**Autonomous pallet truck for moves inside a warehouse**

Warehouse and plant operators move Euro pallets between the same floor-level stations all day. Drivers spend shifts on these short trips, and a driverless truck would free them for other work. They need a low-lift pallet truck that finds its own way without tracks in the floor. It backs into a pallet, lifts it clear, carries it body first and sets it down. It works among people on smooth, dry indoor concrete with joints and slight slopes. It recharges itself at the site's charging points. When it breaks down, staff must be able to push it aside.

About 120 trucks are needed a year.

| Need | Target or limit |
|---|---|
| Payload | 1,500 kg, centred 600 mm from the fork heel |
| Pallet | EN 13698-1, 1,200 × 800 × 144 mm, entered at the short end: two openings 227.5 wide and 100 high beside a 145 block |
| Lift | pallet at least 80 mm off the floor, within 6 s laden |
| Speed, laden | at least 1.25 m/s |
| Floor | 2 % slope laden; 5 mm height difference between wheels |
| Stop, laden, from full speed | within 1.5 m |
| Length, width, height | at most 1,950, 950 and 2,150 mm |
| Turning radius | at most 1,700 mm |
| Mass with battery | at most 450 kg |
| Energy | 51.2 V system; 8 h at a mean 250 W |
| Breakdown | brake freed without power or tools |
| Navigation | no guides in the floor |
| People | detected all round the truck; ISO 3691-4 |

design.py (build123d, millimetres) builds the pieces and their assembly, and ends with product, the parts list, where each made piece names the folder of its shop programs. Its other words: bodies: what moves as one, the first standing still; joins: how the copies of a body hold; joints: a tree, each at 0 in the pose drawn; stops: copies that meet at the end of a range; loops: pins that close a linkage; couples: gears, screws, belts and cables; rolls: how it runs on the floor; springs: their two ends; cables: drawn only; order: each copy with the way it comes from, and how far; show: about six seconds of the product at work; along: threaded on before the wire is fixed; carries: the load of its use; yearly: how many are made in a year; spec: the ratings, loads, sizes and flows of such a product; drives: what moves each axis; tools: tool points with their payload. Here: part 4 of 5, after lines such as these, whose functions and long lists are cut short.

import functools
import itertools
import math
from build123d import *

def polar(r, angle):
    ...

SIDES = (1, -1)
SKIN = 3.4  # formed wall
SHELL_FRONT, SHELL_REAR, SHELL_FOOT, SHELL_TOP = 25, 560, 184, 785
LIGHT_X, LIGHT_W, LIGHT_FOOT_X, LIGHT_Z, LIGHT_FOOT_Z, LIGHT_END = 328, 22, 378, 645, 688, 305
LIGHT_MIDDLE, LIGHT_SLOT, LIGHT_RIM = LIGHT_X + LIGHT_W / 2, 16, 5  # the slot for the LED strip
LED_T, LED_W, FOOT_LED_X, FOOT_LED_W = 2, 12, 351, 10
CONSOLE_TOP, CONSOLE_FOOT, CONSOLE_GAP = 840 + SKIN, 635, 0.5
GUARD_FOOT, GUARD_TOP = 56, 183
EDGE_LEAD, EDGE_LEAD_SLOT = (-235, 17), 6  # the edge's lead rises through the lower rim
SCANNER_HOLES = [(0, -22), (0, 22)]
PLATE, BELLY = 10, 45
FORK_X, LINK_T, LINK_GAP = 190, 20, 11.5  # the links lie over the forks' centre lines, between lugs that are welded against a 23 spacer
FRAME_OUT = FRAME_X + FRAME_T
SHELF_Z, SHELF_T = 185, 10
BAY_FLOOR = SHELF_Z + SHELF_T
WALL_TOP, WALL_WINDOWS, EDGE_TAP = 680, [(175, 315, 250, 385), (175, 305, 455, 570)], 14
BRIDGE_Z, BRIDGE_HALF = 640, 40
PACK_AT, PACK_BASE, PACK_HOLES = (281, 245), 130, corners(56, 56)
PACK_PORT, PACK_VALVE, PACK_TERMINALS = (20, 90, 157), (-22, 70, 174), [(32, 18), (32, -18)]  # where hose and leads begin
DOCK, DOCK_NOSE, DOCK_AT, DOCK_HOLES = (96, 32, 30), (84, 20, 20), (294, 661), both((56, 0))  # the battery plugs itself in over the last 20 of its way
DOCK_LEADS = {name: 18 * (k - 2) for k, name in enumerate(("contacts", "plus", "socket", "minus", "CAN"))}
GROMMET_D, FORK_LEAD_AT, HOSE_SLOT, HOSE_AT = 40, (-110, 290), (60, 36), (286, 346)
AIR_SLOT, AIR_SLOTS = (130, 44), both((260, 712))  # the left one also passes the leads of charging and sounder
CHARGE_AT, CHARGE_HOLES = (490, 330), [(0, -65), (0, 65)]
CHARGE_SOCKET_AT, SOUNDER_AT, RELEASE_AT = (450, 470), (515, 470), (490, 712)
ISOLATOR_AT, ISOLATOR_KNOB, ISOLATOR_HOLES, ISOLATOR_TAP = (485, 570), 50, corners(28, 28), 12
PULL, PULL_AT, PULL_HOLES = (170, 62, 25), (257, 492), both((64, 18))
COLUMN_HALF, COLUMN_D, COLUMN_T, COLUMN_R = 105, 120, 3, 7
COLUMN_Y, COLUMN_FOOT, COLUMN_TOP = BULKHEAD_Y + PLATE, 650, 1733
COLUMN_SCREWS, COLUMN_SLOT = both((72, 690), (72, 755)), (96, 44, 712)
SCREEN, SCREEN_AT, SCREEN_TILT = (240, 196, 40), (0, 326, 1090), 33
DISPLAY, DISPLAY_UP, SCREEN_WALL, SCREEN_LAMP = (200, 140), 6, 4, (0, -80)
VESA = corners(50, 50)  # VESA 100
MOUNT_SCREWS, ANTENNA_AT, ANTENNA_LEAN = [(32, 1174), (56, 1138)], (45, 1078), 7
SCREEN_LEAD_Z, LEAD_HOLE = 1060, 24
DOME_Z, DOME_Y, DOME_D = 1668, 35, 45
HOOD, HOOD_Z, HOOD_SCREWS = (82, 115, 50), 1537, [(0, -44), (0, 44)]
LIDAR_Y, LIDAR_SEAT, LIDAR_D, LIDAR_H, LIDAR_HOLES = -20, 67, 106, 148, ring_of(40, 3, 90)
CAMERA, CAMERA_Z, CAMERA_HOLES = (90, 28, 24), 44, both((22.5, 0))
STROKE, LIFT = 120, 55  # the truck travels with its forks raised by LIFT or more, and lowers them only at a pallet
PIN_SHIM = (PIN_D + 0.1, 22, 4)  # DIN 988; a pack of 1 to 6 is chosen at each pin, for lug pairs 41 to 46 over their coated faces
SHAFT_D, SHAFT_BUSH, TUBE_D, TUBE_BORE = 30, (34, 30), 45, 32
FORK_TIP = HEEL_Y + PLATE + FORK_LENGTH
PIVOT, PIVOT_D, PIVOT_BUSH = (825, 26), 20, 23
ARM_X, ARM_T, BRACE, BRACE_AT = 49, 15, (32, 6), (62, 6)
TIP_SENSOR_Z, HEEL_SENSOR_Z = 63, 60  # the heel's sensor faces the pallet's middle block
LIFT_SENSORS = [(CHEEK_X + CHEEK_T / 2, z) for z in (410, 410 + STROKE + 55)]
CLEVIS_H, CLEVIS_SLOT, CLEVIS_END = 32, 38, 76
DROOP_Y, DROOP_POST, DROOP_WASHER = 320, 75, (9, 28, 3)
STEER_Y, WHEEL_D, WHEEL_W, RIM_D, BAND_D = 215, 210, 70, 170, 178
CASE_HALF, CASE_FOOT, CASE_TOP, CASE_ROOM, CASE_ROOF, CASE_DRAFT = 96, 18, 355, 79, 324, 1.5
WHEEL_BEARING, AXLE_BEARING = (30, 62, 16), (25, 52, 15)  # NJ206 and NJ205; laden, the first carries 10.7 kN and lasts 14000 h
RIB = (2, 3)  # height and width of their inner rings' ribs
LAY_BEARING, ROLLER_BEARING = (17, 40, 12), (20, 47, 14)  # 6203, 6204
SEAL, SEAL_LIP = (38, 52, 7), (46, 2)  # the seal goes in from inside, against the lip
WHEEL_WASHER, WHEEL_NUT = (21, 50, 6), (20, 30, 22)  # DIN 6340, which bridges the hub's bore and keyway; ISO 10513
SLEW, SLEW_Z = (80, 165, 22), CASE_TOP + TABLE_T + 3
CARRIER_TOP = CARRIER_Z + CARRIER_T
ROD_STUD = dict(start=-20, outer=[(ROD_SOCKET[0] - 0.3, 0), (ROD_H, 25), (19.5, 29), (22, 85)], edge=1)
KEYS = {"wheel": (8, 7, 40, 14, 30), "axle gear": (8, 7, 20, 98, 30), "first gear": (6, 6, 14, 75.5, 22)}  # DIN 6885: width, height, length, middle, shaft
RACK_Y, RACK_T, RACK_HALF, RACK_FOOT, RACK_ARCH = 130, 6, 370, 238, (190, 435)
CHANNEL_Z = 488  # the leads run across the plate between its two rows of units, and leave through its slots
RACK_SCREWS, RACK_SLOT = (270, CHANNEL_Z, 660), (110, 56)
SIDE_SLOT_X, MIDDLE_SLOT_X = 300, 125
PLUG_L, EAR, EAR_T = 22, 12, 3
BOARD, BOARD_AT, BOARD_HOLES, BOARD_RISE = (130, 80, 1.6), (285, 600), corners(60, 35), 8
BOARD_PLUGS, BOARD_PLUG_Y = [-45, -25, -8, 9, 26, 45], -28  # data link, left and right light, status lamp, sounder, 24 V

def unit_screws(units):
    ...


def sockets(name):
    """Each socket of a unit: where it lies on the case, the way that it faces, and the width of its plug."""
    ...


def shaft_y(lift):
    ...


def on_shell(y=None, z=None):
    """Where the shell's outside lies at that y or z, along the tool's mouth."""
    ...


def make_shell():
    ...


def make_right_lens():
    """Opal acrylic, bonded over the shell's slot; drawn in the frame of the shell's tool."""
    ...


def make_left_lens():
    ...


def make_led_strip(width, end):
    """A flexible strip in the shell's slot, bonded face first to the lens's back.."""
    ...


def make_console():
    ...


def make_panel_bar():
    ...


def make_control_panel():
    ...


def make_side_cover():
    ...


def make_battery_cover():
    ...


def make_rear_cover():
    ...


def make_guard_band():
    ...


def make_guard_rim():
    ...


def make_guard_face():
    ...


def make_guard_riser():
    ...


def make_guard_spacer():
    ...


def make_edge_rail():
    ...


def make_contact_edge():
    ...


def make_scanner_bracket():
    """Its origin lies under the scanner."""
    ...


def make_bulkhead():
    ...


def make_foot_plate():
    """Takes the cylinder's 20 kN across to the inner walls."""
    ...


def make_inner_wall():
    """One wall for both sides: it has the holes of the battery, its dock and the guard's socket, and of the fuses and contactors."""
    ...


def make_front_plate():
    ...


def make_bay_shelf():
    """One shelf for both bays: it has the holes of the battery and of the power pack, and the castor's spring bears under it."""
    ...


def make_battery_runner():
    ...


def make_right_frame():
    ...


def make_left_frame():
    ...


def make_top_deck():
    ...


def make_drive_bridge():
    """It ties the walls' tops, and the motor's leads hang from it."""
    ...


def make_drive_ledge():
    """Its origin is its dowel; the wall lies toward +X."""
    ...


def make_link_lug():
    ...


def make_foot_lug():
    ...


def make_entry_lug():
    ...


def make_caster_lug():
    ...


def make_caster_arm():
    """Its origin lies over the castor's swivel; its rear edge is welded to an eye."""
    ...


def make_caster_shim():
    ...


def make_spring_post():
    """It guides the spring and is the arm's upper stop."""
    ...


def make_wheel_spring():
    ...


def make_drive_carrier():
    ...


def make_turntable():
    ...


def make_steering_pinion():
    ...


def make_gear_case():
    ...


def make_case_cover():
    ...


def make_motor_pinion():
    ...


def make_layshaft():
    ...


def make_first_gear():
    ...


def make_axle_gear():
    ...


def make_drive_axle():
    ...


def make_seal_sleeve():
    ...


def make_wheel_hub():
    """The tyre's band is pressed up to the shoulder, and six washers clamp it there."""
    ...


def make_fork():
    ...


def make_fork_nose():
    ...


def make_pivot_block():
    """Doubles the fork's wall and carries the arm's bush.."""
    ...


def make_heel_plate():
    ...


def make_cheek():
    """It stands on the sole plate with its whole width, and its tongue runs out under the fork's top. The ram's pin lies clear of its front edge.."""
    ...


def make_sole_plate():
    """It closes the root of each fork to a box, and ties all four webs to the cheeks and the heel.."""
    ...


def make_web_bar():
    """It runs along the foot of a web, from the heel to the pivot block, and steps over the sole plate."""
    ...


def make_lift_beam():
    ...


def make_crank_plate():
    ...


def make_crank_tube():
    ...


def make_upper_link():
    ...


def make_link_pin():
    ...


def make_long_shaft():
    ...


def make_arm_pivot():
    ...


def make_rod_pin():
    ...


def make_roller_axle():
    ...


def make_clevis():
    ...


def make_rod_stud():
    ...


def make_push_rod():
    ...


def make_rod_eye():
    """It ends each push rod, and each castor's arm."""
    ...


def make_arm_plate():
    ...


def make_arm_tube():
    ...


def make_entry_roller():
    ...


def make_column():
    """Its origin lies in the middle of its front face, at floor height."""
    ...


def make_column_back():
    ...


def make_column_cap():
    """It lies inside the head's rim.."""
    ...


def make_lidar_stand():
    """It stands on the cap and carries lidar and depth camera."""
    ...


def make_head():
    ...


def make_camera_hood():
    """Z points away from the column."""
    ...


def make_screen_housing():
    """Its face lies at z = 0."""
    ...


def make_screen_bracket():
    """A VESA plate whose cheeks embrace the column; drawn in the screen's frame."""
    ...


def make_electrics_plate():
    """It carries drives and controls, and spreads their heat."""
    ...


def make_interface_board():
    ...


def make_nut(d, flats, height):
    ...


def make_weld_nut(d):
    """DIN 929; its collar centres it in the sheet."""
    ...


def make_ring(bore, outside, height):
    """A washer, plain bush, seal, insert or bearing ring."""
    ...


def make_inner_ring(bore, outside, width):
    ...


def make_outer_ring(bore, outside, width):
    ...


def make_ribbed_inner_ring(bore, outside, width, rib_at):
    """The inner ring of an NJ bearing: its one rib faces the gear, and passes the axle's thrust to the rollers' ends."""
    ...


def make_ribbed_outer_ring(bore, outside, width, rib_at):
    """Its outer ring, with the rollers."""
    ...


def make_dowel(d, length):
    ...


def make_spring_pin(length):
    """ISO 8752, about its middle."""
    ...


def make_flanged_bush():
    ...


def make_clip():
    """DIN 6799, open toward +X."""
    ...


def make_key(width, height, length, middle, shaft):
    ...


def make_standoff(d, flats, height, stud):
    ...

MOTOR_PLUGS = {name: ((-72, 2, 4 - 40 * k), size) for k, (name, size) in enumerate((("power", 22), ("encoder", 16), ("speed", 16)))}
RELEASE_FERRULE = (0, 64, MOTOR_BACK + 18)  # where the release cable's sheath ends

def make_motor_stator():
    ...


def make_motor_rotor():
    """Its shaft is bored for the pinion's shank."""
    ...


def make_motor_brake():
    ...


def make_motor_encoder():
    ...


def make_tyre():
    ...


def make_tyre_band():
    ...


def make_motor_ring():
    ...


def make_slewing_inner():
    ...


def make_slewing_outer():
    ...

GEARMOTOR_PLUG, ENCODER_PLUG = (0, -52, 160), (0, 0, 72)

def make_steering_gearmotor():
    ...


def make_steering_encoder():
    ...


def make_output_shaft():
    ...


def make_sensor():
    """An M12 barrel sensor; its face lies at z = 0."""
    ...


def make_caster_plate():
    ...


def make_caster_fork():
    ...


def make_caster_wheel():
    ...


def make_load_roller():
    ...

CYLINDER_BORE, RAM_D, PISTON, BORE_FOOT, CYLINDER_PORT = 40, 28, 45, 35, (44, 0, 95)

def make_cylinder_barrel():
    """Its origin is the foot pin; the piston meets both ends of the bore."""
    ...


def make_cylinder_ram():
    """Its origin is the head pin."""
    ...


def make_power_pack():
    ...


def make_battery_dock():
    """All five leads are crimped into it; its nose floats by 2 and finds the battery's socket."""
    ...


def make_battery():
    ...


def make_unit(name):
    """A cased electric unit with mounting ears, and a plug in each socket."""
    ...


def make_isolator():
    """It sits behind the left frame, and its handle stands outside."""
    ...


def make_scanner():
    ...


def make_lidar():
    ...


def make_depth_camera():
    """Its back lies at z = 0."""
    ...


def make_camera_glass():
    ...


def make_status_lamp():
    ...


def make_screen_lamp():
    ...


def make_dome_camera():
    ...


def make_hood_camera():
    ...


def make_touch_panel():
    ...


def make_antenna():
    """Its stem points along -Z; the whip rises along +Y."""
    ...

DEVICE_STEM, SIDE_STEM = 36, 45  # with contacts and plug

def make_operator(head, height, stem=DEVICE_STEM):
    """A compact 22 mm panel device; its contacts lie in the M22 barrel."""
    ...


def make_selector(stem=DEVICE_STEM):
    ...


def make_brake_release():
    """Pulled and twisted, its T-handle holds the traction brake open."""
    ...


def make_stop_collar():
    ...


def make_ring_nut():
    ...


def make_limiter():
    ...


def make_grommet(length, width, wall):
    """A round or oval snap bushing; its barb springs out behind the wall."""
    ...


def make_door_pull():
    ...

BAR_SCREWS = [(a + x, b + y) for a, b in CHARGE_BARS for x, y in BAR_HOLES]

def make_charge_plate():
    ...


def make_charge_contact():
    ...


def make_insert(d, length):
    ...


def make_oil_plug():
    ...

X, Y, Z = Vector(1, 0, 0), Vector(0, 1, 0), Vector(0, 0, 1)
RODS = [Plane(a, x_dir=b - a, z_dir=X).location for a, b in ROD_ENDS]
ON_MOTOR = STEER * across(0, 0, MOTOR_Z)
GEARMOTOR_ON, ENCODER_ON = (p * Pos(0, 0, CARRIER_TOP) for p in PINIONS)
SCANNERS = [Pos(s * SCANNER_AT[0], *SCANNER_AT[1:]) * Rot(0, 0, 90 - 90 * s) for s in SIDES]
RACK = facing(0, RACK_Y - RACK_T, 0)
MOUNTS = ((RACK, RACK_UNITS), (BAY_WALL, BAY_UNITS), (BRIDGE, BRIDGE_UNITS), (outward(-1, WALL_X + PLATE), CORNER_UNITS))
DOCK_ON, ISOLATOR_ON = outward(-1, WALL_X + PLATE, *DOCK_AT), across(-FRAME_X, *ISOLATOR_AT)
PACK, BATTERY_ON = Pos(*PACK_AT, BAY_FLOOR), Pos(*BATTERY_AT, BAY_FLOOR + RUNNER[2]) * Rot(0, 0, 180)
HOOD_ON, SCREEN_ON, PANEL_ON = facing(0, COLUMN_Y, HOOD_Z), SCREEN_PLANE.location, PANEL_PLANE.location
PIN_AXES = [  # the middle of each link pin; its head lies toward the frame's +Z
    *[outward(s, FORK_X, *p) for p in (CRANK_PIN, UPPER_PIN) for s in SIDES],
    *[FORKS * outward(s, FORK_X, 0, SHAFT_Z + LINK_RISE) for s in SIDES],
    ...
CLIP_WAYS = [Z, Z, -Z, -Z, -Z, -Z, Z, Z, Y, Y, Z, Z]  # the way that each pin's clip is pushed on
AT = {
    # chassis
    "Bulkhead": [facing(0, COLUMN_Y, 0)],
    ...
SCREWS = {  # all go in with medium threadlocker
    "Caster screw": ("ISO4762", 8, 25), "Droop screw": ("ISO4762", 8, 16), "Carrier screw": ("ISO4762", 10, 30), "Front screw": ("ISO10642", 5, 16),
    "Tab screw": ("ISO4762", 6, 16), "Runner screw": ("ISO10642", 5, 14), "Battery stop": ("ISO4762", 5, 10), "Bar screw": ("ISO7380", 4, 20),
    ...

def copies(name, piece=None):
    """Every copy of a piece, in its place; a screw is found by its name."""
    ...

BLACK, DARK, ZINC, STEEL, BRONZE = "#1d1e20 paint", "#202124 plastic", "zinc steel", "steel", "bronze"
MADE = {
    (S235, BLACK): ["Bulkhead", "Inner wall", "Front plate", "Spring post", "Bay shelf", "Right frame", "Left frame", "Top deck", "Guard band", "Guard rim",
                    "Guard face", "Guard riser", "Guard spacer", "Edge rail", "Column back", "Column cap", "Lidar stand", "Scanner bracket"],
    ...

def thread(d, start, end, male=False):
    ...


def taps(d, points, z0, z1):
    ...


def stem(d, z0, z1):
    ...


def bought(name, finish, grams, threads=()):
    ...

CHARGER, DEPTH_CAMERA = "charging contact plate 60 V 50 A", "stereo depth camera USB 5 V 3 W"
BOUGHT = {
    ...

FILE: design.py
    **{name: bought("thin lock nut M12 x 1", "chrome", 4, taps(12, [(0, 0)], 0, 4)) for name in ("Sensor nut", "Stem nut")},
    "Roller shim": bought("shim pack DIN 988 20 x 28, 2 + 0.3", STEEL, 5), "Oil plug": bought("screw plug M12 x 1 with captive sealing ring", ZINC, 15, stem(12, 0, -12)),
    "Pin shim": bought("shim pack DIN 988 16 x 22, 1 to 6 thick to suit", STEEL, 6), "Hood insert": {"bought": "INSERT M4x6"},
    "Board post": bought("hexagon standoff M3 x 8", "brass", 2, stem(3, 0, -6) + taps(3, [(0, 0)], BOARD_RISE, 1)),
    "Console post": bought("hexagon standoff M6 x 55", ZINC, 58, stem(6, 0, -10) + taps(6, [(0, 0)], 55, 40)),
    "Droop post": bought("hexagon standoff M8 x 75", ZINC, 84, stem(8, 0, -SHELF_T) + taps(8, [(0, 0)], DROOP_POST, DROOP_POST - 20)),
    "Rear post": bought("hexagon standoff M6 x 120", ZINC, 78, stem(6, 0, -PLATE) + taps(6, [(0, 0)], COLUMN_D, COLUMN_D - 15)),
    "Battery": bought("LiFePO4 battery 51.2 V 50 Ah with protection circuit, thermistor, CAN, blind-mate socket and a fused charging port that it closes itself", "#2f5d8a paint", 27000),
    "Battery dock": bought("floating blind-mate connector 80 V 120 A, with four power and four signal contacts", DARK, 180),
    "Brake release": bought("twist-lock pull handle 22 mm with Bowden cable, swivel ferrules and switch 24 V 1 A", "#d0342c plastic", 190, stem(22, 0, -SIDE_STEM)),
    "Traction drive": bought("servo drive 48 V 40 A, 100 A peak, with 24 V logic supply, safe torque off and safe brake output", "aluminium", 1400),
    "Steering drive": bought("servo drive 48 V 8 A, 20 A peak, with 24 V logic supply and safe torque off", "aluminium", 600),
    **{name: bought("contactor 48 V 100 A with mirror contact, coil 24 V", DARK, 420) for name in ("Main contactor", "Pump contactor")},
    "Isolator": bought("battery isolator switch 80 V 100 A with 80 A fuse", "#a02820 plastic", 320, taps(5, ISOLATOR_HOLES, 0, ISOLATOR_TAP)),
    "Main fuse": bought("fuse block 80 V with negative busbar and 63 A, 40 A, 15 A, 10 A and 2 A fuses", "#a02820 plastic", 380),
    "Precharge relay": bought("precharge relay 60 V with 47 ohm resistor, coil 24 V", DARK, 90),
    "Converter": bought("isolated converter 48 V to 24 V 300 W with remote input", "aluminium", 650),
    "Breaker": bought("electronic circuit breaker 24 V with six resettable channels of 1 to 6 A", "#6a6c70 plastic", 220),
    "Harness block": bought("plug-in junction block 24 V 6 A", "#6a6c70 plastic", 90),
    "Guard block": bought("plug-in junction block 24 V 2 A, two ports", "#6a6c70 plastic", 45),
    "Safety controller": bought("safety controller 24 V 6 W, PL d, with speed monitoring, Ethernet and 2 A outputs", "#e8c000 plastic", 850),
    "Computer": bought("fanless vehicle computer 24 V 35 W with Ethernet switch, CAN and fused 24 V ports", "#44474c paint", 1700),
    "Radio": bought("wireless LAN client 24 V 5 W", "#3d6e9c paint", 250),
    "Safety scanner": bought("safety laser scanner 24 V 4 W, 275 degrees", "#141416 plastic", 670, taps(5, SCANNER_HOLES, 0, 9)),
    "Lidar": bought("navigation lidar 24 V 10 W, 360 degrees, 30 m", "#14202c plastic", 900, taps(5, LIDAR_HOLES, 0, 9)),
    "Depth camera": bought(DEPTH_CAMERA, "aluminium", 70, taps(3, CAMERA_HOLES, 0, 5)), "Camera glass": bought(DEPTH_CAMERA, "#0c0c0e plastic", 5),
    "Dome camera": bought("miniature dome camera 24 V 1 W", "#141416 plastic", 70, stem(12, 0, -8)),
    "Hood camera": bought("time-of-flight camera 24 V 3 W", "#141416 plastic", 45),
    "Status lamp": bought("LED status lamp 24 V 0.3 W", "white plastic", 3), "LED strip": bought("flexible LED strip 24 V 4 W, cyan", "#5ff0f8 plastic", 18),
    "Foot LED": bought("flexible LED strip 24 V 1 W, cyan", "#5ff0f8 plastic", 2), "Screen lamp": bought("LED indicator 5 mm 24 V 0.1 W", "white plastic", 1),
    "Touch panel": bought("8 inch touch panel 200 x 140, 24 V 9 W, VESA 100", "#46484c plastic", 800,
                          taps(4, VESA, SCREEN_WALL - SCREEN[2], SCREEN_WALL - SCREEN[2] + 9)),
    "Antenna": bought("wireless LAN rod antenna with M12 bulkhead", DARK, 45, stem(12, 0, -10)),
    **{name: bought("inductive safety switch M12 24 V, two channels", "chrome", 28, stem(12, 0, 45)) for name in ("Steering switch", "Lift switch")},
    "Pallet sensor": bought("photoelectric sensor M12 24 V with test input", "chrome", 28, stem(12, 0, 45)),
    "Stop button": bought("emergency stop 22 mm, two break contacts 24 V 2 A", "#d0342c plastic", 55, stem(22, 0, -DEVICE_STEM - 8)),
    "Stop collar": bought("yellow legend collar 22 mm", "#f2c410 plastic", 10),
    "Push button": bought("push button 22 mm 24 V 1 A", "#a83030 plastic", 25, stem(22, 0, -DEVICE_STEM)),
    "Selector": bought("selector switch 22 mm 24 V 1 A", DARK, 30, stem(22, 0, -DEVICE_STEM)),
    "Key switch": bought("key switch 22 mm 24 V 2 A", DARK, 45, stem(22, 0, -SIDE_STEM)),
    "Sounder": bought("panel sounder 22 mm 24 V 0.5 W", DARK, 20, stem(22, 0, -SIDE_STEM)),
    "Service socket": bought("Ethernet service socket 22 mm with cap", DARK, 20, stem(22, 0, -SIDE_STEM)),
    "Charge socket": bought("charging socket 22 mm 60 V 20 A with cap", DARK, 30, stem(22, 0, -SIDE_STEM)),
    "Ring nut": bought("ring nut M22 x 1.5", "#6a6c70 plastic", 4, taps(22, [(0, 0)], 0, -8)),
    "Door pull": bought("ledge handle 170 mm", DARK, 135, taps(5, PULL_HOLES, 0, 12)),
    "Contact edge": bought("self-adhesive safety contact edge 24 V, 14 x 24, 2 mm to trip, with spiral lead and plug", "black rubber", 380),
    "Charge plate": bought(CHARGER, DARK, 220, taps(5, BAR_SCREWS, 12, 3)), "Charge contact": bought(CHARGER, "copper", 130),
    **{name: {"bought": "%s M%dx%d" % size, **({"finish": "blackened steel"} if size[0] == "ISO7380" else {})} for name, size in SCREWS.items()},
}
CUT_THREADS = {
    "Rod stud": stem(22, ROD_STUD["outer"][3][1], ROD_STUD["outer"][2][1]),
    "Clevis": [thread(22, (CLEVIS_END, 0, 0), (CLEVIS_SLOT, 0, 0))],
}


def each(*names):
    """The names of all copies of these pieces."""
    return [f"{name}-{k + 1}" for name in names for k in range(len(AT[name]))]


def some(name, *numbers):
    return [f"{name}-{k}" for k in numbers]


def share(k, *names):
    """The copies of these pieces on side k: 1 is +x, 2 is -x."""
    return [copy for name in names for copy in each(name)[(k - 1) * len(AT[name]) // 2:k * len(AT[name]) // 2]]


def place_of(copy):
    name, _, number = copy.rpartition("-")
    return AT[name][int(number) - 1]


def xyz(v):
    return [round(c, 4) for c in v]


def joined(how, these, those):
    """Joins copies one to one, or several of the first to each of the second."""
    return [[a, those[k * len(those) // len(these)], how] for k, a in enumerate(these)]


def put(these, way=None, travel=0):
    return {"put": these, **({"from": xyz(way), "travel": travel} if way else {})}


def along(these, travel=60, axis="z_axis", sign=1):
    """Steps that bring each copy in along one of its own axes."""
    ways = {}
    for copy in these:
        ways.setdefault(tuple(xyz(getattr(place_of(copy), axis).direction * sign)), []).append(copy)
    return [put(group, Vector(way), travel) for way, group in ways.items()]


def group(name, *steps):
    return {"group": name, "steps": list(steps)}


def pinned(*numbers, travel=60, then=()):
    """Link pins go in along their axes, or are first brought beside their lugs; their shims and clips follow."""
    pins = along(some("Link pin", *numbers), travel)
    if then:
        pins = [{"put": step["put"], "path": [xyz(Vector(step["from"]) * travel), *map(xyz, then)]} for step in pins]
    shims = [{"put": some("Pin shim", k), "path": [xyz(PIN_AXES[k - 1].z_axis.direction * -11), *map(xyz, then or [CLIP_WAYS[k - 1] * -200])]} for k in numbers]
    return [*pins, *shims, *along(some("Pin clip", *numbers), 30, "x_axis", -1)]


def inside(these):
    """Steps that bring each copy in through the column's open back."""
    return [{"put": [copy], "path": [xyz(place_of(copy).z_axis.direction * 15), [0, 150, 0]]} for copy in these]


def bearing(name, k, way, travel=80):
    return put([f"{name} bearing inner-{k}", f"{name} bearing outer-{k}"], way, travel)


def leg(k):
    """The steps that build one roller arm with its push rod."""
    out, rod = X * SIDES[k - 1], RODS[k - 1].x_axis.direction
    return [
        group(f"roller {k}", put(share(k, "Load roller")), bearing("Roller", 2 * k - 1, X), bearing("Roller", 2 * k, -X), *along(share(k, "Roller shim"), 20)),
        group(f"rod {k}", put(share(k, "Push rod")), put(share(k, "Rod stud"), -rod, 40), put(some("Rod eye", k), rod, 40),
              put(share(k, "Rod nut"), -rod, 70), put(share(k, "Clevis"), -rod, 60)),
        group(f"leg {k}", put(share(k, "Arm tube")), put(some("Arm plate", 2 * k - 1), X, 30), put(some("Arm plate", 2 * k), -X, 30),
              *along(some("Link bush", 15 + 2 * k, 16 + 2 * k), 20), put([f"@roller {k}"], Y, 120), put(share(k, "Roller axle"), out, 150), *along(share(k, "Axle pin"), 50),
              put([f"@rod {k}"], Z, 80), put(some("Rod pin", k), out, 150), *along(some("Eye pin", k), 40)),
    ]


def castor(k):
    """The steps that hang one castor on its arm, under its spring."""
    return [
        group(f"castor {k}", put(share(k, "Caster arm")), put(some("Rod eye", 2 + k), Y, 40), *[put([shim], -Z, 20) for shim in share(k, "Caster shim")[::-1]],
              put(share(k, "Caster plate", "Caster fork", "Caster wheel"), -Z, 40), *along(share(k, "Caster screw"))),
        *along(share(k, "Droop post"), 30), put(share(k, "Wheel spring"), -Z, 80), put([f"@castor {k}"], -Z, 150),
        put(some("Rod pin", 2 + k), X * SIDES[k - 1], 170), *along(some("Eye pin", 2 + k), 40, sign=-1),
        *along(share(k, "Droop washer"), 20), *along(share(k, "Droop screw"), 30),
    ]


def cover(k, name, *more):
    out = X * SIDES[k - 1]
    return [group(f"side cover {k}", put(each(name)), put(share(k, "Door pull"), out, 30), *along(share(k, "Pull screw"), 20), *more), put([f"@side cover {k}"], out, 100)]


def screwed_on(units, way):
    """Units go onto their plate, and their screws follow."""
    first = sum(len(unit_screws(group)) for _, group in itertools.takewhile(lambda mount: mount[1] is not units, MOUNTS))
    return [put(each(*units), way, 100), *along(each("Unit screw")[first:first + len(unit_screws(units))], 90)]


def hinge(name, on, moves, frame, **more):
    return {"name": name, "type": "hinge", "on": on, "moves": moves, "at": xyz(frame.position), "axis": xyz(frame.z_axis.direction), **more}


def loop(a, b, frame):
    return {"between": [a, b], "at": xyz(frame.position), "axis": [1, 0, 0]}


SIDE, EYE_PIECES, PIN_PIECES = {1: "right", 2: "left"}, ("Rod eye", "Rod pin", "Eye pin"), ("Link pin", "Pin shim", "Pin clip")
FORK_BODY, STEERED = "forks", "steering head"
BEHIND, OVER = RACK_Y + 30, 712  # leads run at this y behind the plate, and at this z over the walls
LANES = itertools.cycle((0, 14, -7, 21, -14, 7, -21))  # side by side in the channel
BEND, HOSE_BEND, SHEATH_BEND = 3, 75, 50  # in diameters; the least radii of the DN6 hose and of the Bowden cable


def lead(d, colour, *points, radius=None):
    """A cable along a line of points (x, y, z) of the chassis, or (body, x, y, z); its corners are rounded."""
    bodies, path = [p[0] if len(p) == 4 else "chassis" for p in points], [Vector(*p[-3:]) for p in points]
    legs = [(b - a).normalized() for a, b in zip(path, path[1:])]
    through = [(bodies[0], path[0], legs[0])]
    for body, corner, a, b in zip(bodies[1:], path[1:], legs, legs[1:]):
        back = max(1, (radius or BEND * d) * math.tan(math.acos(min(1, a.dot(b))) / 2))
        through += [(body, corner - a * back, a), (body, corner + b * back, b)]
    return {"d": d, "finish": f"{colour} rubber", "through": [[body, xyz(p), xyz(way)] for body, p, way in [*through, (bodies[-1], path[-1], legs[-1])]]}


def point(frame, *at):
    return tuple((frame * Pos(*at)).position)


def plug(name):
    """The end of a plug, which is named as "Unit: socket"; and, for the interface board only, a point that lies on from it."""
    unit, label = name.split(": ")
    if unit == "Interface board":
        x, z = BOARD_AT[0] + BOARD_PLUGS[int(label) - 1], BOARD_AT[1] + BOARD_PLUG_Y
        return [point(RACK, x, z, BOARD_RISE + BOARD[2]), point(RACK, x, z, 40)]
    at, way, _ = sockets(unit)[label]
    return [point(AT[unit][0], *(at + way * PLUG_L))]


def to_lane(name, lane):
    """From a plug on the plate up or down into the channel."""
    ends = plug(name)
    return [*ends, (*ends[-1][:2], CHANNEL_Z + lane)]


def link(d, colour, a, b):
    """A lead between two plugs on the plate."""
    lane = next(LANES)
    return lead(d, colour, *to_lane(a, lane), *to_lane(b, lane)[::-1])


def leaving(d, colour, name, slot, *onward):
    """A lead from a plug on the plate along the channel, back through the slot at that x, and onward."""
    lane = next(LANES) if d < 10 else 0
    start = to_lane(name, lane)
    x, y, z = start[-1]
    if abs(x - slot) > 30:
        x = slot + math.copysign(19 + lane / 3, slot - x)
        start.append((x, y, z))
    return lead(d, colour, *start, (x, BEHIND, z), *onward)


def off_wall(name, x):
    """From a plug on the bay's wall out to that x."""
    end, = plug(name)
    return [end, (x, *end[1:])]


def to_wall(name, x=325):
    """From behind the right slot over the power pack to a plug on the bay's wall."""
    _, y, z = plug(name)[0]
    return [(x, BEHIND, max(z, 590)), *[(x, y, 590)] * (z < 590), *off_wall(name, x)[::-1]]


def to_block(label):
    """From behind the left middle slot up to the harness block."""
    end, = plug(f"Harness block: {label}")
    return [(end[0], BEHIND, OVER + 14), (*end[:2], OVER + 14), end]


def tail(d, colour, label, *onward):
    """A lead of the console's or the shell's own harness."""
    end, = plug(f"Harness block: {label}")
    return lead(d, colour, end, (*end[:2], OVER + 8), *onward)


def back_of(copy, depth, run=0):
    """The way to the back of a panel device, which lies at that depth."""
    return [point(place_of(copy), 0, 0, -z) for z in ([depth + run] if run else []) + [depth]]


def off_dock(label, z):
    x, y, top = point(DOCK_ON, DOCK_LEADS[label], DOCK[1] / 2, 18)
    return [(x, y, top), (x, y, z)]


def off_isolator(label, z):
    """From a plug of the isolator up, and forward through the bulkhead."""
    end, (x, y, level) = off_wall(f"Isolator: {label}", -275)
    return [end, (x, y, level), (x, y, z), (x, 372, z)]


def to_edge():
    """From the guard block down a spiral, which stretches by 300: the guard is plugged in and out while it stands in front of the truck."""
    end, (x, y, z) = off_wall("Guard block: edge", -280)
    r, turns, top, bottom = 16, 5, z - 28, GUARD_FOOT + 28
    spiral = [(x + r - dx, y + dy, top + (bottom - top) * k / (6 * turns)) for k in range(6 * turns + 1) for dx, dy in [polar(r, -60 * k)]]
    return [end, (x, y, z), *spiral[1:], (*EDGE_LEAD, bottom - 4), (*EDGE_LEAD, GUARD_FOOT)]


def to_cover(copy):
    """From behind the right slot round the power pack to a device in the side cover; the slack lets the cover be set aside."""
    way = back_of(copy, SIDE_STEM, 18)
    x, y, _ = way[0]
    return [(358, BEHIND, 225), (358, y - 15, 225), (x, y, 250), *way]


def to_column(x, dz=0):
    """From behind the right middle slot over the bridge, through bulkhead and column wall."""
    return [(MIDDLE_SLOT_X + x / 2, BEHIND, WALL_TOP + dz), (x, 370, COLUMN_SLOT[2] + dz), (x, 470 - dz, COLUMN_SLOT[2] + dz)]


def to_motor(label, angle):
    """From behind the left slot to the bridge, then down in an open coil, over 450 long, which winds and unwinds as the wheel steers."""
    core, swell, turns, steps, top, bottom = 11, 39, 1.5, 12, BRIDGE_Z - 8, SLEW_Z + 14
    x, y, z = point(ON_MOTOR, *MOTOR_PLUGS[label][0])
    around = lambda r, a, z: (polar(r, a)[0], STEER_Y + polar(r, a)[1], z)
    coil = [around(core + swell * math.sin(math.pi * k / steps), angle + 360 * turns * k / steps, top + (bottom - top) * k / steps) for k in range(steps + 1)]
    return [(-SIDE_SLOT_X, BEHIND, OVER - 12), (-90, BEHIND, OVER - 12), (*coil[0][:2], OVER - 12), *coil[:-1],
            (STEERED, *coil[-1]), (STEERED, *coil[-1][:2], CASE_TOP - 7), (STEERED, x, y, CASE_TOP - 23), (STEERED, x, y, z + PLUG_L)]


def on_forks(*points):
    return [(FORK_BODY, x, shaft_y(LIFT) + y, LIFT + z) for x, y, z in points]


SPLICE = (-55, 36, 230)  # behind the heel, where the fork lead parts for its three sensors


def down_fork(s):
    """Along the inner wall of a fork to its tip."""
    x = s * (FORK_X - 70)
    return on_forks(SPLICE, (SPLICE[0], 36, 200), (x, 36, 140), (x, 36, 66), (x, 120, 66), (x, 300, 74), (x, 950, 75), (s * (FORK_X - 45), 1090, 70),
                    (s * (FORK_X - 30), 1128, 68), (s * FORK_X, 1138, TIP_SENSOR_Z), (s * FORK_X, FORK_TIP - 56, TIP_SENSOR_Z))


# Rails
#   51.2 V, battery, in 25 mm2: dock -> isolator with 80 A fuse -> main contactor -> fuse block, whose busbar takes every negative.
#     The isolator is turned by hand from outside, on the left rear corner, and cuts every load.
#     Behind the main contactor: 63 A -> traction drive (40 A, 100 A for 3 s) and 40 A -> pump contactor -> pump motor (25 A), in 10 mm2;
#     15 A -> steering drive (8 A) in 2.5 mm2.
#     Ahead of it: 10 A -> converter (7 A) in 1.5 mm2, which the key switch turns on; 2 A -> precharge relay, which fills the drives before the contactor closes.
#     The battery closes its charging port by itself when it finds a charger on the contacts or the socket, even when flat. The truck docks at 20 %.
#   24 V, converter, 12 A, through the breaker: computer 6 A (its fused ports feed lidar, screen and cameras), safety controller 6 A (it feeds its
#     sensors, coils and valve), interface board 3 A, radio 1 A, traction drive 3 A (its logic and encoder take 0.3 A, the brake's coil 1.05 A)
#     and the steering drive's logic 1 A; so a stop loses neither bus nor position. All six together draw 7.5 A at most.
#   5 V, the board's regulator, 0.1 A: its processor and line driver.
# Drivers and inputs
#   Traction motor: traction drive, 12 mm lead; its brake and encoder: the same drive, 7 mm lead. Steering motor and its encoder: steering drive, 8 mm lead.
#   Safety controller, inputs: the motor's safety encoder (speed and direction), the absolute steering encoder, both steering switches, both lift switches,
#     both scanners, the contact edge, the three pallet sensors, three stop buttons, the panel's buttons (the left one resets), both mirror contacts
#     and the brake release, which keeps the torque off while it is pulled.
#   Its outputs: main contactor, precharge relay, pump contactor, lowering valve, and both drives' torque inputs.
#   Ethernet joins it to the computer, which reads the wheel's angle there and asks it to raise or lower; it runs the pump or opens the valve until the lift switch.
#   It picks the scanners' fields by speed and angle. Forks first, and when turning on the spot, it allows 0.3 m/s with the sounder on; the fork tips stop it.
#   The guard's face hides a wedge 48 deep, too shallow for a leg. Once the nearest fields are broken, and after
#     every power-up, the truck starts only on the reset button, with the hood camera seeing nobody at the panel, and after 2 s of the sounder.
#   A scanner takes the torque off, and the brake falls in; a stop button or a welded pump contactor also opens the main contactor, until the reset.
#   Lights, status lamp and sounder: low-side switches of the interface board, on the computer's RS-485.
# Leads are tied every 150 mm, at each grommet and at both ends of each loop; ties aren't drawn
CABLES = [
    # 51.2 V
    lead(10, "red", *off_dock("plus", OVER + 18), *off_isolator("battery", OVER + 12)[::-1]),
    lead(10, "black", *off_dock("minus", OVER + 35), (330, 210, OVER + 35), *off_wall("Main fuse: battery_minus", 330)[::-1]),
    lead(10, "red", *off_isolator("switched", OVER - 12), (-100, 388, OVER + 28), (325, 388, OVER + 28), *off_wall("Main contactor: in", 325)[::-1]),
    lead(10, "red", *off_wall("Main contactor: live", 332), *off_wall("Main fuse: live", 332)[::-1]),
    lead(10, "red", *off_wall("Main contactor: out", 345), *off_wall("Main fuse: switched", 345)[::-1]),
    lead(4, "red", *off_wall("Main fuse: precharge", 360), (360, 349, 560), *off_wall("Precharge relay: link", 360)[::-1]),
    lead(7, "red", *off_wall("Main fuse: pump", 314), *off_wall("Pump contactor: in", 314)[::-1]),
    *[lead(7, colour, *off_wall(name, PACK_AT[0] + p[0]), point(PACK, *p, 435), point(PACK, *p, 375))
      for colour, name, p in zip(("red", "black"), ("Pump contactor: out", "Main fuse: pump_minus"), PACK_TERMINALS)],
    leaving(7, "red", "Traction drive: plus", SIDE_SLOT_X, (303, BEHIND, 540), (303, 188, 580), *off_wall("Main fuse: traction", 303)[::-1]),
    leaving(7, "black", "Traction drive: minus", SIDE_SLOT_X, *to_wall("Main fuse: traction_minus", 322)),
    leaving(7, "black", "Steering drive: supply", SIDE_SLOT_X, *to_wall("Main fuse: steering", 340)),
    leaving(6, "black", "Converter: supply", SIDE_SLOT_X, *to_wall("Main fuse: converter", 334)),
    lead(12, "black", (-FRAME_OUT, *CHARGE_AT), (-275, *CHARGE_AT), (-275, CHARGE_AT[0], OVER), (-255, 400, OVER), *off_dock("contacts", OVER + 5)[::-1]),
    lead(7, "black", *back_of("Charge socket-1", SIDE_STEM)[::-1], (-295, *CHARGE_SOCKET_AT), (-295, CHARGE_SOCKET_AT[0], OVER - 10), (-295, 340, OVER - 10),
         *off_dock("socket", OVER - 10)[::-1]),
    leaving(4, "violet", "Computer: battery", -SIDE_SLOT_X, (-270, BEHIND, OVER - 25), *off_dock("CAN", OVER - 15)[::-1]),
    # drive module
    leaving(12, "orange", "Traction drive: motor", -SIDE_SLOT_X, *to_motor("power", 180)),
    leaving(7, "green", "Traction drive: encoder", -SIDE_SLOT_X, *to_motor("encoder", 90)),
    leaving(6, "yellow", "Safety controller: speed", -SIDE_SLOT_X, *to_motor("speed", 45)),
    # the Bowden cable runs down the steering axis, inside the coil: with no power and no tool, it frees a dead truck to be pushed away
    lead(5, "black", *back_of("Brake release-1", SIDE_STEM, 52)[::-1], (-288, 390, OVER), (-288, 315, OVER + 48), (0, STEER_Y, OVER + 48),
         (STEERED, *point(ON_MOTOR, *RELEASE_FERRULE[:2], 0)), (STEERED, *point(ON_MOTOR, *RELEASE_FERRULE)), radius=SHEATH_BEND),
    leaving(8, "orange", "Steering drive: motor", MIDDLE_SLOT_X, (130, 350, CARRIER_TOP + GEARMOTOR_PLUG[2]), point(GEARMOTOR_ON, *GEARMOTOR_PLUG)),
    leaving(5, "yellow", "Safety controller: encoder", -MIDDLE_SLOT_X, point(ENCODER_ON, 0, 0, ENCODER_PLUG[2] + 35), point(ENCODER_ON, *ENCODER_PLUG)),
    *[leaving(4, "yellow", f"Safety controller: {side}_end", s * MIDDLE_SLOT_X, point(at, 0, 0, 100), point(at, 0, 0, 55))
      for s, side, at in zip(SIDES, SIDE.values(), AT["Steering switch"])],
    # stop circuit and lift
    link(5, "blue", "Safety controller: Ethernet", "Computer: Ethernet"),
    link(5, "yellow", "Safety controller: traction", "Traction drive: STO"), link(5, "yellow", "Safety controller: steering", "Steering drive: STO"),
    *[lead(6, "yellow", *to_lane(f"Safety controller: {side}_scanner", -21), (s * 352, 50, CHANNEL_Z - 21), (s * 352, 50, 230), point(at, 0, 0, 115), point(at, 0, 0, 80))
      for s, side, at in zip(SIDES, SIDE.values(), SCANNERS)],

    lead(4, "yellow", *to_lane("Safety controller: edge", -28), (-240, 42, CHANNEL_Z - 28), (-240, 42, 220), *off_wall("Guard block: controller", -295)[::-1]),
    lead(4, "yellow", *to_edge()),
    leaving(4, "yellow", "Safety controller: release", -SIDE_SLOT_X, (-314, BEHIND, OVER - 6), (-314, RELEASE_AT[0], OVER - 6),
            point(place_of("Brake release-1"), 0, -6, -SIDE_STEM)),
    leaving(4, "grey", "Safety controller: main", SIDE_SLOT_X, *to_wall("Main contactor: coil", 356)),
    leaving(4, "grey", "Safety controller: pump", SIDE_SLOT_X, *to_wall("Pump contactor: coil", 305)),
    leaving(4, "grey", "Safety controller: precharge", SIDE_SLOT_X, *to_wall("Precharge relay: coil", 366)),
    leaving(4, "grey", "Safety controller: valve", SIDE_SLOT_X, (345, BEHIND, 395), (345, 315, 395), point(PACK, *PACK_VALVE[:2], 200), point(PACK, *PACK_VALVE)),
    *[leaving(4, "yellow", f"Safety controller: {label}", SIDE_SLOT_X, (352, BEHIND, z), (352, 310, z), (x, 350, z), (x, 371, z))
      for label, (x, z) in zip(("lowered", "raised"), LIFT_SENSORS)],
    lead(12, "black", point(PACK, *PACK_PORT), (PACK_AT[0] + PACK_PORT[0], 445, BAY_FLOOR + PACK_PORT[2]), (CYLINDER_PORT[0], 473, 262),
         ("cylinder", *point(AT["Cylinder barrel"][0], *CYLINDER_PORT)), radius=HOSE_BEND),
    # the fork lead crosses in a hanging loop
    leaving(6, "yellow", "Safety controller: forks", -MIDDLE_SLOT_X, (-170, 260, 500), (-150, 390, 470), (FORK_LEAD_AT[0], 388, FORK_LEAD_AT[1]),
            (FORK_LEAD_AT[0], 465, FORK_LEAD_AT[1]), (FORK_LEAD_AT[0], 465, 190), *on_forks((SPLICE[0], -65, 135), (SPLICE[0], -65, 385), (SPLICE[0], 36, 385), SPLICE)),
    lead(4, "yellow", *on_forks(SPLICE, (SPLICE[0], 36, HEEL_SENSOR_Z), (-35, -16, HEEL_SENSOR_Z), (0, -16, HEEL_SENSOR_Z), (0, 4, HEEL_SENSOR_Z))),
    *[lead(4, "yellow", *down_fork(s)) for s in SIDES],
    # console and shell
    leaving(7, "yellow", "Safety controller: console", -MIDDLE_SLOT_X, *to_block("console")),
    leaving(5, "yellow", "Safety controller: stops", -MIDDLE_SLOT_X, *to_block("stops")),
    leaving(3, "black", "Interface board: 2", -MIDDLE_SLOT_X, *to_block("left")), leaving(3, "black", "Interface board: 3", -MIDDLE_SLOT_X, *to_block("right")),
    tail(4, "yellow", "to_console", *back_of("Stop button-1", DEVICE_STEM + 8, 18)),
    *[tail(3, "grey", "to_console", *back_of(copy, DEVICE_STEM, 16)) for copy in each("Push button", "Selector")],
    *[tail(4, "yellow", "to_shell", *back_of(copy, DEVICE_STEM + 8, 26)) for copy in some("Stop button", 2, 3)],
    *[tail(3, "black", "to_shell", (s * 250, 150, OVER - 6), (s * x, 55, 682), (s * x, 45, 666), (s * x, SHELL_FRONT + 3.8, 666))
      for s in SIDES for x in (LIGHT_MIDDLE, FOOT_LED_X)],
    # 24 V and signals
    link(6, "black", "Converter: out", "Breaker: in"), link(6, "black", "Breaker: computer", "Computer: 24V"), link(6, "black", "Breaker: safety", "Safety controller: 24V"),
    link(5, "black", "Breaker: board", "Interface board: 6"), link(4, "black", "Breaker: radio", "Radio: 24V"),
    link(4, "black", "Breaker: traction", "Traction drive: 24V"), link(4, "black", "Breaker: steering", "Steering drive: 24V"),
    link(5, "violet", "Computer: traction", "Traction drive: CAN"), link(5, "violet", "Computer: steering", "Steering drive: CAN"),
    link(5, "blue", "Computer: radio", "Radio: Ethernet"), link(5, "grey", "Computer: board", "Interface board: 1"),
    leaving(4, "black", "Converter: key", SIDE_SLOT_X, *to_cover("Key switch-1")), leaving(5, "blue", "Computer: service", SIDE_SLOT_X, *to_cover("Service socket-1")),
    leaving(4, "black", "Interface board: 5", -SIDE_SLOT_X, (-308, BEHIND, OVER + 6), (-305, SOUNDER_AT[0], OVER + 6), (-305, *SOUNDER_AT), *back_of("Sounder-1", SIDE_STEM)),
    # column
    leaving(7, "blue", "Computer: lidar", MIDDLE_SLOT_X, *to_column(-30), (-30, 470, 1650), (0, 465, 1750), (0, 465, 1800)),
    leaving(5, "blue", "Computer: camera", MIDDLE_SLOT_X, *to_column(-15, -8), (-15, 485, 1650), (0, 450, 1777), (0, 424, 1777)),
    leaving(3, "black", "Interface board: 4", MIDDLE_SLOT_X, *to_column(-20, 8), (-20, 462, 1650), (0, 450, 1751), (0, 417, 1751), *back_of("Status lamp-1", 3.5)),
    leaving(7, "black", "Computer: screen", MIDDLE_SLOT_X, *to_column(0), (0, 470, SCREEN_LEAD_Z), (0, 378, SCREEN_LEAD_Z - 2), point(SCREEN_ON, 0, 0, SCREEN_WALL - SCREEN[2])),
    lead(2, "black", *[point(SCREEN_ON, 0, y, z) for y, z in ((SCREEN_LAMP[1], -9), (SCREEN_LAMP[1], -20), (DISPLAY_UP - DISPLAY[1] / 2, -20))]),
    leaving(5, "black", "Computer: hood", MIDDLE_SLOT_X, *to_column(12, -8), (0, 470, HOOD_Z - 6.5), (0, 412, HOOD_Z - 6.5)),
    leaving(4, "black", "Computer: front_dome", MIDDLE_SLOT_X, *to_column(12, 8), (0, 460, DOME_Z), (0, 428, DOME_Z)),
    *[leaving(4, "black", f"Computer: {side}_dome", MIDDLE_SLOT_X, *to_column(22, s * 6), (s * 20, COLUMN_Y + DOME_Y, DOME_Z), (s * 97, COLUMN_Y + DOME_Y, DOME_Z))
      for s, side in zip(SIDES, SIDE.values())],
    *[leaving(3, "black", f"Radio: {side}", MIDDLE_SLOT_X, *to_column(32, s * 4), (s * 40, COLUMN_Y + ANTENNA_AT[0], ANTENNA_AT[1]),
              (s * 97, COLUMN_Y + ANTENNA_AT[0], ANTENNA_AT[1])) for s, side in zip(SIDES, SIDE.values())],
]


if __name__ == "__main__":
    assembly = Compound(children=[
        *copies("Bulkhead", make_bulkhead()),  # Bulkhead
        *copies("Grommet", make_grommet(GROMMET_D, GROMMET_D, PLATE)),  # Grommet
        *copies("Hose grommet", make_grommet(*HOSE_SLOT, PLATE)),  # Hose grommet
        *copies("Charge grommet", make_grommet(*AIR_SLOT, PLATE)),  # Charge grommet
        *copies("Foot plate", make_foot_plate()),  # Foot plate
        *copies("Foot lug", make_foot_lug()),  # Foot lug
        *copies("Inner wall", make_inner_wall()),  # Inner wall
        *copies("Front plate", make_front_plate()),  # Front plate
        *copies("Front screw"),  # Front screw
        *copies("Drive ledge", make_drive_ledge()),  # Drive ledge
        *copies("Bay shelf", make_bay_shelf()),  # Bay shelf
        *copies("Right frame", make_right_frame()),  # Right frame
        *copies("Left frame", make_left_frame()),  # Left frame
        *copies("Top deck", make_top_deck()),  # Top deck
        *copies("Drive bridge", make_drive_bridge()),  # Drive bridge
        *copies("Link lug", make_link_lug()),  # Link lug
        *copies("Caster lug", make_caster_lug()),  # Caster lug
        *copies("Caster arm", make_caster_arm()),  # Caster arm
        *copies("Caster shim", make_caster_shim()),  # Caster shim
        *copies("Caster plate", make_caster_plate()),  # Caster plate
        *copies("Caster fork", make_caster_fork()),  # Caster fork
        *copies("Caster wheel", make_caster_wheel()),  # Caster wheel
        *copies("Caster screw"),  # Caster screw
        *copies("Spring post", make_spring_post()),  # Spring post
        *copies("Wheel spring", make_wheel_spring()),  # Wheel spring
        *copies("Droop post", make_standoff(8, 13, DROOP_POST, SHELF_T)),  # Droop post
        *copies("Droop washer", make_ring(*DROOP_WASHER)),  # Droop washer
        *copies("Droop screw"),  # Droop screw
        *copies("Drive carrier", make_drive_carrier()),  # Drive carrier
        *copies("Carrier screw"),  # Carrier screw
        *copies("Carrier dowel", make_dowel(8, 24)),  # Carrier dowel
        *copies("Slewing inner ring", make_slewing_inner()),  # Slewing inner ring
        *copies("Slewing outer ring", make_slewing_outer()),  # Slewing outer ring
        *copies("Inner ring screw"),  # Inner ring screw
        *copies("Outer ring screw"),  # Outer ring screw
        *copies("Turntable", make_turntable()),  # Turntable
        *copies("Turntable screw"),  # Turntable screw
        *copies("Turntable dowel", make_dowel(8, 24)),  # Turntable dowel
        *copies("Steering dog"),  # Steering dog
        *copies("Steering stop", make_dowel(10, 36)),  # Steering stop
        *copies("Steering switch", make_sensor()),  # Steering switch
        *copies("Steering gearmotor", make_steering_gearmotor()),  # Steering gearmotor
        *copies("Steering shaft", make_output_shaft()),  # Steering shaft
        *copies("Steering encoder", make_steering_encoder()),  # Steering encoder
        *copies("Encoder shaft", make_output_shaft()),  # Encoder shaft
        *copies("Flange screw"),  # Flange screw
        *copies("Steering pinion", make_steering_pinion()),  # Steering pinion
        *copies("Pinion pin", make_spring_pin(32)),  # Pinion pin
        *copies("Gear case", make_gear_case()),  # Gear case
        *copies("Case cover", make_case_cover()),  # Case cover
        *copies("Case screw"),  # Case screw
        *copies("Case dowel", make_dowel(8, 24)),  # Case dowel
        *copies("Oil plug", make_oil_plug()),  # Oil plug
        *copies("Motor stator", make_motor_stator()),  # Motor stator
        *copies("Motor rotor", make_motor_rotor()),  # Motor rotor
        *copies("Motor brake", make_motor_brake()),  # Motor brake
        *copies("Motor encoder", make_motor_encoder()),  # Motor encoder
        *copies("Motor screw"),  # Motor screw
        *copies("Motor ring", make_motor_ring()),  # Motor ring
        *copies("Motor pinion", make_motor_pinion()),  # Motor pinion
        *copies("Motor pin", make_spring_pin(24)),  # Motor pin
        *copies("Layshaft", make_layshaft()),  # Layshaft
        *copies("First gear", make_first_gear()),  # First gear
        *copies("First gear key", make_key(*KEYS["first gear"])),  # First gear key
        *copies("Drive axle", make_drive_axle()),  # Drive axle
        *copies("Axle gear", make_axle_gear()),  # Axle gear
        *copies("Axle gear key", make_key(*KEYS["axle gear"])),  # Axle gear key
        *copies("Wheel key", make_key(*KEYS["wheel"])),  # Wheel key
        *copies("Seal sleeve", make_seal_sleeve()),  # Seal sleeve
        *copies("Wheel hub", make_wheel_hub()),  # Wheel hub
        *copies("Tyre", make_tyre()),  # Tyre
        *copies("Tyre band", make_tyre_band()),  # Tyre band
        *copies("Tyre washer", make_ring(6.6, 22, 2)),  # Tyre washer
        *copies("Tyre screw"),  # Tyre screw
        *copies("Axle seal", make_ring(*SEAL)),  # Axle seal
        *copies("Wheel washer", make_ring(*WHEEL_WASHER)),  # Wheel washer
        *copies("Wheel nut", make_nut(*WHEEL_NUT)),  # Wheel nut
        *copies("Wheel bearing inner", make_ribbed_inner_ring(*WHEEL_BEARING, WHEEL_BEARING[2] - RIB[1])),  # Wheel bearing inner
        *copies("Wheel bearing outer", make_ribbed_outer_ring(*WHEEL_BEARING, WHEEL_BEARING[2] - RIB[1])),  # Wheel bearing outer
        *copies("Axle bearing inner", make_ribbed_inner_ring(*AXLE_BEARING, 0)),  # Axle bearing inner
        *copies("Axle bearing outer", make_ribbed_outer_ring(*AXLE_BEARING, 0)),  # Axle bearing outer
        *copies("Layshaft bearing inner", make_inner_ring(*LAY_BEARING)),  # Layshaft bearing inner
        *copies("Layshaft bearing outer", make_outer_ring(*LAY_BEARING)),  # Layshaft bearing outer
        *copies("Fork", make_fork()),  # Fork
        *copies("Fork nose", make_fork_nose()),  # Fork nose
        *copies("Pivot block", make_pivot_block()),  # Pivot block
        *copies("Pivot bush", make_ring(PIVOT_D + 0.02, PIVOT_BUSH, ARM_T)),  # Pivot bush
        *copies("Entry lug", make_entry_lug()),  # Entry lug
        *copies("Entry roller", make_entry_roller()),  # Entry roller
        *copies("Heel plate", make_heel_plate()),  # Heel plate
        *copies("Cheek", make_cheek()),  # Cheek
        *copies("Sole plate", make_sole_plate()),  # Sole plate
        *copies("Web bar", make_web_bar()),  # Web bar
        *copies("Lift beam", make_lift_beam()),  # Lift beam
        *copies("Long shaft", make_long_shaft()),  # Long shaft
        *copies("Shaft screw"),  # Shaft screw
        *copies("Pallet sensor", make_sensor()),  # Pallet sensor
        *copies("Crank tube", make_crank_tube()),  # Crank tube
        *copies("Crank plate", make_crank_plate()),  # Crank plate
        *copies("Upper link", make_upper_link()),  # Upper link
        *copies("Shaft bush", make_ring(SHAFT_D + 0.02, *SHAFT_BUSH)),  # Shaft bush
        *copies("Link bush", make_flanged_bush()),  # Link bush
        *copies("Link pin", make_link_pin()),  # Link pin
        *copies("Pin shim", make_ring(*PIN_SHIM)),  # Pin shim
        *copies("Pin clip", make_clip()),  # Pin clip
        *copies("Clevis", make_clevis()),  # Clevis
        *copies("Rod nut", make_nut(22, 32, 11)),  # Rod nut
        *copies("Push rod", make_push_rod()),  # Push rod
        *copies("Rod stud", make_rod_stud()),  # Rod stud
        *copies("Rod eye", make_rod_eye()),  # Rod eye
        *copies("Rod pin", make_rod_pin()),  # Rod pin
        *copies("Eye pin", make_spring_pin(28)),  # Eye pin
        *copies("Arm plate", make_arm_plate()),  # Arm plate
        *copies("Arm tube", make_arm_tube()),  # Arm tube
        *copies("Arm pivot", make_arm_pivot()),  # Arm pivot
        *copies("Pivot pin", make_spring_pin(36)),  # Pivot pin
        *copies("Load roller", make_load_roller()),  # Load roller
        *copies("Roller axle", make_roller_axle()),  # Roller axle
        *copies("Axle pin", make_spring_pin(36)),  # Axle pin
        *copies("Roller bearing inner", make_inner_ring(*ROLLER_BEARING)),  # Roller bearing inner
        *copies("Roller bearing outer", make_outer_ring(*ROLLER_BEARING)),  # Roller bearing outer
        *copies("Roller shim", make_ring(20.1, 28, 2.3)),  # Roller shim
        *copies("Cylinder barrel", make_cylinder_barrel()),  # Cylinder barrel
        *copies("Cylinder ram", make_cylinder_ram()),  # Cylinder ram
        *copies("Lift switch", make_sensor()),  # Lift switch
        *copies("Sensor nut", make_nut(12, 17, 4)),  # Sensor nut
        *copies("Power pack", make_power_pack()),  # Power pack
        *copies("Pack screw"),  # Pack screw
        *copies("Battery", make_battery()),  # Battery
        *copies("Battery screw"),  # Battery screw
        *copies("Tab screw"),  # Tab screw
        *copies("Battery runner", make_battery_runner()),  # Battery runner
        *copies("Runner screw"),  # Runner screw
        *copies("Battery stop"),  # Battery stop
        *copies("Battery dock", make_battery_dock()),  # Battery dock
        *copies("Dock screw"),  # Dock screw
        *copies("Electrics plate", make_electrics_plate()),  # Electrics plate
        *copies("Plate screw"),  # Plate screw
        *copies("Unit screw"),  # Unit screw
        *copies("Plate grommet", make_grommet(*RACK_SLOT, RACK_T)),  # Plate grommet
        *copies("Traction drive", make_unit("Traction drive")),  # Traction drive
        *copies("Steering drive", make_unit("Steering drive")),  # Steering drive
        *copies("Main contactor", make_unit("Main contactor")),  # Main contactor
        *copies("Pump contactor", make_unit("Pump contactor")),  # Pump contactor
        *copies("Main fuse", make_unit("Main fuse")),  # Main fuse
        *copies("Isolator", make_isolator()),  # Isolator
        *copies("Isolator screw"),  # Isolator screw
        *copies("Precharge relay", make_unit("Precharge relay")),  # Precharge relay
        *copies("Breaker", make_unit("Breaker")),  # Breaker
        *copies("Harness block", make_unit("Harness block")),  # Harness block
        *copies("Guard block", make_unit("Guard block")),  # Guard block
        *copies("Converter", make_unit("Converter")),  # Converter
        *copies("Safety controller", make_unit("Safety controller")),  # Safety controller
        *copies("Computer", make_unit("Computer")),  # Computer
        *copies("Radio", make_unit("Radio")),  # Radio
        *copies("Board post", make_standoff(3, 5.5, BOARD_RISE, 6)),  # Board post
        *copies("Interface board", make_interface_board()),  # Interface board
        *copies("Board screw"),  # Board screw
        *copies("Scanner bracket", make_scanner_bracket()),  # Scanner bracket
        *copies("Safety scanner", make_scanner()),  # Safety scanner
        *copies("Scanner screw"),  # Scanner screw
        *copies("Bracket screw"),  # Bracket screw
        *copies("Charge plate", make_charge_plate()),  # Charge plate
        *copies("Charge contact", make_charge_contact()),  # Charge contact
        *copies("Charge screw"),  # Charge screw
        *copies("Contact screw"),  # Contact screw
        *copies("Shell", make_shell()),  # Shell
        *copies("Right lens", make_right_lens()),  # Right lens
        *copies("Left lens", make_left_lens()),  # Left lens
        *copies("LED strip", make_led_strip(LED_W, on_shell(y=LIGHT_END - 24))),  # LED strip
        *copies("Foot LED", make_led_strip(FOOT_LED_W, on_shell(z=LIGHT_FOOT_Z - 8))),  # Foot LED
        *copies("Shell screw"),  # Shell screw
        *copies("Limiter", make_limiter()),  # Limiter
        *copies("Console", make_console()),  # Console
        *copies("Console post", make_standoff(6, 13, CONSOLE_TOP - SKIN - SHELL_TOP, 10)),  # Console post
        *copies("Console screw"),  # Console screw
        *copies("Control panel", make_control_panel()),  # Control panel
        *copies("Panel screw"),  # Panel screw
        *copies("Panel bar", make_panel_bar()),  # Panel bar
        *copies("Bar screw"),  # Bar screw
        *copies("Panel nut", make_nut(4, 7, 5)),  # Panel nut
        *copies("Stop collar", make_stop_collar()),  # Stop collar
        *copies("Stop button", make_operator(36, 24, DEVICE_STEM + 8)),  # Stop button
        *copies("Push button", make_operator(29, 10)),  # Push button
        *copies("Selector", make_selector()),  # Selector
        *copies("Ring nut", make_ring_nut()),  # Ring nut
        *copies("Side cover", make_side_cover()),  # Side cover
        *copies("Battery cover", make_battery_cover()),  # Battery cover
        *copies("Cover screw"),  # Cover screw
        *copies("Door pull", make_door_pull()),  # Door pull
        *copies("Pull screw"),  # Pull screw
        *copies("Key switch", make_selector(SIDE_STEM)),  # Key switch
        *copies("Sounder", make_operator(29, 8, SIDE_STEM)),  # Sounder
        *copies("Service socket", make_operator(29, 5, SIDE_STEM)),  # Service socket
        *copies("Charge socket", make_operator(29, 12, SIDE_STEM)),  # Charge socket
        *copies("Brake release", make_brake_release()),  # Brake release
        *copies("Corner screw"),  # Corner screw
        *copies("Rear post", make_standoff(6, 10, COLUMN_D, PLATE)),  # Rear post
        *copies("Rear cover", make_rear_cover()),  # Rear cover
        *copies("Rear screw"),  # Rear screw
        *copies("Guard band", make_guard_band()),  # Guard band
        *copies("Guard rim", make_guard_rim()),  # Guard rim
        *copies("Guard face", make_guard_face()),  # Guard face
        *copies("Guard riser", make_guard_riser()),  # Guard riser
        *copies("Guard spacer", make_guard_spacer()),  # Guard spacer
        *copies("Guard screw"),  # Guard screw
        *copies("Band screw"),  # Band screw
        *copies("Edge rail", make_edge_rail()),  # Edge rail
        *copies("Contact edge", make_contact_edge()),  # Contact edge
        *copies("Column", make_column()),  # Column
        *copies("Column back", make_column_back()),  # Column back
        *copies("Column cap", make_column_cap()),  # Column cap
        *copies("Column screw"),  # Column screw
        *copies("Back screw"),  # Back screw
        *copies("Back nut", make_weld_nut(5)),  # Back nut
        *copies("Mount nut", make_weld_nut(6)),  # Mount nut
        *copies("Stem nut", make_nut(12, 17, 4)),  # Stem nut
        *copies("Column grommet", make_grommet(*COLUMN_SLOT[:2], PLATE)),  # Column grommet
        *copies("Lead grommet", make_grommet(LEAD_HOLE, LEAD_HOLE, COLUMN_T)),  # Lead grommet
        *copies("Screen bracket", make_screen_bracket()),  # Screen bracket
        *copies("Screen housing", make_screen_housing()),  # Screen housing
        *copies("Touch panel", make_touch_panel()),  # Touch panel
        *copies("Screen lamp", make_screen_lamp()),  # Screen lamp
        *copies("Screen screw"),  # Screen screw
        *copies("Mount screw"),  # Mount screw
        *copies("Antenna", make_antenna()),  # Antenna
        *copies("Dome camera", make_dome_camera()),  # Dome camera
        *copies("Camera hood", make_camera_hood()),  # Camera hood
        *copies("Hood camera", make_hood_camera()),  # Hood camera
        *copies("Hood insert", make_insert(4, 6)),  # Hood insert
        *copies("Hood screw"),  # Hood screw
        *copies("Head", make_head()),  # Head
        *copies("Lidar stand", make_lidar_stand()),  # Lidar stand
        *copies("Lamp grommet", make_grommet(10, 10, COLUMN_T)),  # Lamp grommet
        *copies("Lidar", make_lidar()),  # Lidar
        *copies("Lidar screw"),  # Lidar screw
        *copies("Depth camera", make_depth_camera()),  # Depth camera
        *copies("Camera glass", make_camera_glass()),  # Camera glass
        *copies("Camera screw"),  # Camera screw
        *copies("Status lamp", make_status_lamp()),  # Status lamp
    ])


product = {
    "name": "Autonomous low-lift pallet truck",
    "yearly": 120,
    "pieces": {
        **{name: {"folder": name.lower().replace(" ", "_"), "material": material, "finish": finish, **({"threads": CUT_THREADS[name]} if name in CUT_THREADS else {})}
           for (material, finish), names in MADE.items() for name in names},
        **BOUGHT,
    },
    "bodies": {
        "chassis": ["Bulkhead-1"],
        "steering head": each("Gear case", "Case cover", "Case screw", "Case dowel", "Oil plug", "Motor stator", "Motor brake", "Motor encoder",
                              "Motor screw", "Motor ring",
                              "Axle seal", "Wheel bearing outer", "Axle bearing outer", "Layshaft bearing outer", "Turntable", "Turntable screw", "Turntable dowel", "Steering dog",
                              "Slewing inner ring", "Inner ring screw"),
        "drive wheel": each("Drive axle", "Axle gear", "Axle gear key", "Wheel key", "Seal sleeve", "Wheel hub", "Tyre", "Tyre band", "Tyre washer", "Tyre screw",
                            "Wheel washer", "Wheel nut", "Wheel bearing inner", "Axle bearing inner"),
        "layshaft": each("Layshaft", "First gear", "First gear key", "Layshaft bearing inner"),
        "motor rotor": each("Motor rotor", "Motor pinion", "Motor pin"),
        "steering pinion": ["Steering shaft-1", "Steering pinion-1", "Pinion pin-1"],
        "encoder pinion": ["Encoder shaft-1", "Steering pinion-2", "Pinion pin-2"],
        "cylinder": ["Cylinder barrel-1"], "ram": ["Cylinder ram-1"],
        "crank": each("Crank tube", "Crank plate", "Shaft bush") + each("Link bush")[:8],
        "forks": each("Heel plate", "Fork", "Fork nose", "Pivot block", "Pivot bush", "Entry lug", "Cheek", "Sole plate", "Web bar", "Lift beam", "Long shaft",
                      "Shaft screw", "Pallet sensor")
        + each("Link lug")[4:] + [copy for name in PIN_PIECES for copy in some(name, 5, 6, 8, 11, 12)] + some("Sensor nut", 5, 6, 7),
        **{f"{side} {body}": members for k, side in SIDE.items() for body, members in {
            "link": share(k, "Upper link") + each("Link bush")[4 + 4 * k:8 + 4 * k],
            "rod": share(k, "Push rod", "Rod stud", "Rod nut", "Clevis") + [f"{name}-{k}" for name in EYE_PIECES] + [f"{name}-{8 + k}" for name in PIN_PIECES],
            "caster arm": share(k, "Caster arm", "Caster shim", "Caster plate", "Caster screw") + [f"{name}-{2 + k}" for name in EYE_PIECES],
            "arm": share(k, "Arm plate", "Arm tube", "Arm pivot", "Pivot pin", "Roller axle", "Axle pin", "Roller shim", "Roller bearing inner") + some("Link bush",
                15 + 2 * k, 16 + 2 * k),
            "roller": share(k, "Load roller", "Roller bearing outer"), "entry roller": share(k, "Entry roller"),
            "caster": share(k, "Caster fork"), "caster wheel": share(k, "Caster wheel"),
        }.items()},
    },
    "joins": [
        # MAG fillet welds
        *joined("weld", each("Inner wall", "Right frame", "Left frame", "Top deck", "Caster lug", "Bay shelf", "Foot plate") + each("Link lug")[:4], ["Bulkhead-1"]),
        *joined("weld", each("Foot lug"), ["Foot plate-1"]), *joined("weld", each("Cheek"), each("Fork")),
        *joined("weld", each("Inner wall"), ["Drive bridge-1"]), *joined("weld", each("Drive ledge"), each("Inner wall")),
        *[w for to in (each("Inner wall"), each("Right frame", "Left frame"), each("Spring post")) for w in joined("weld", each("Bay shelf"), to)],
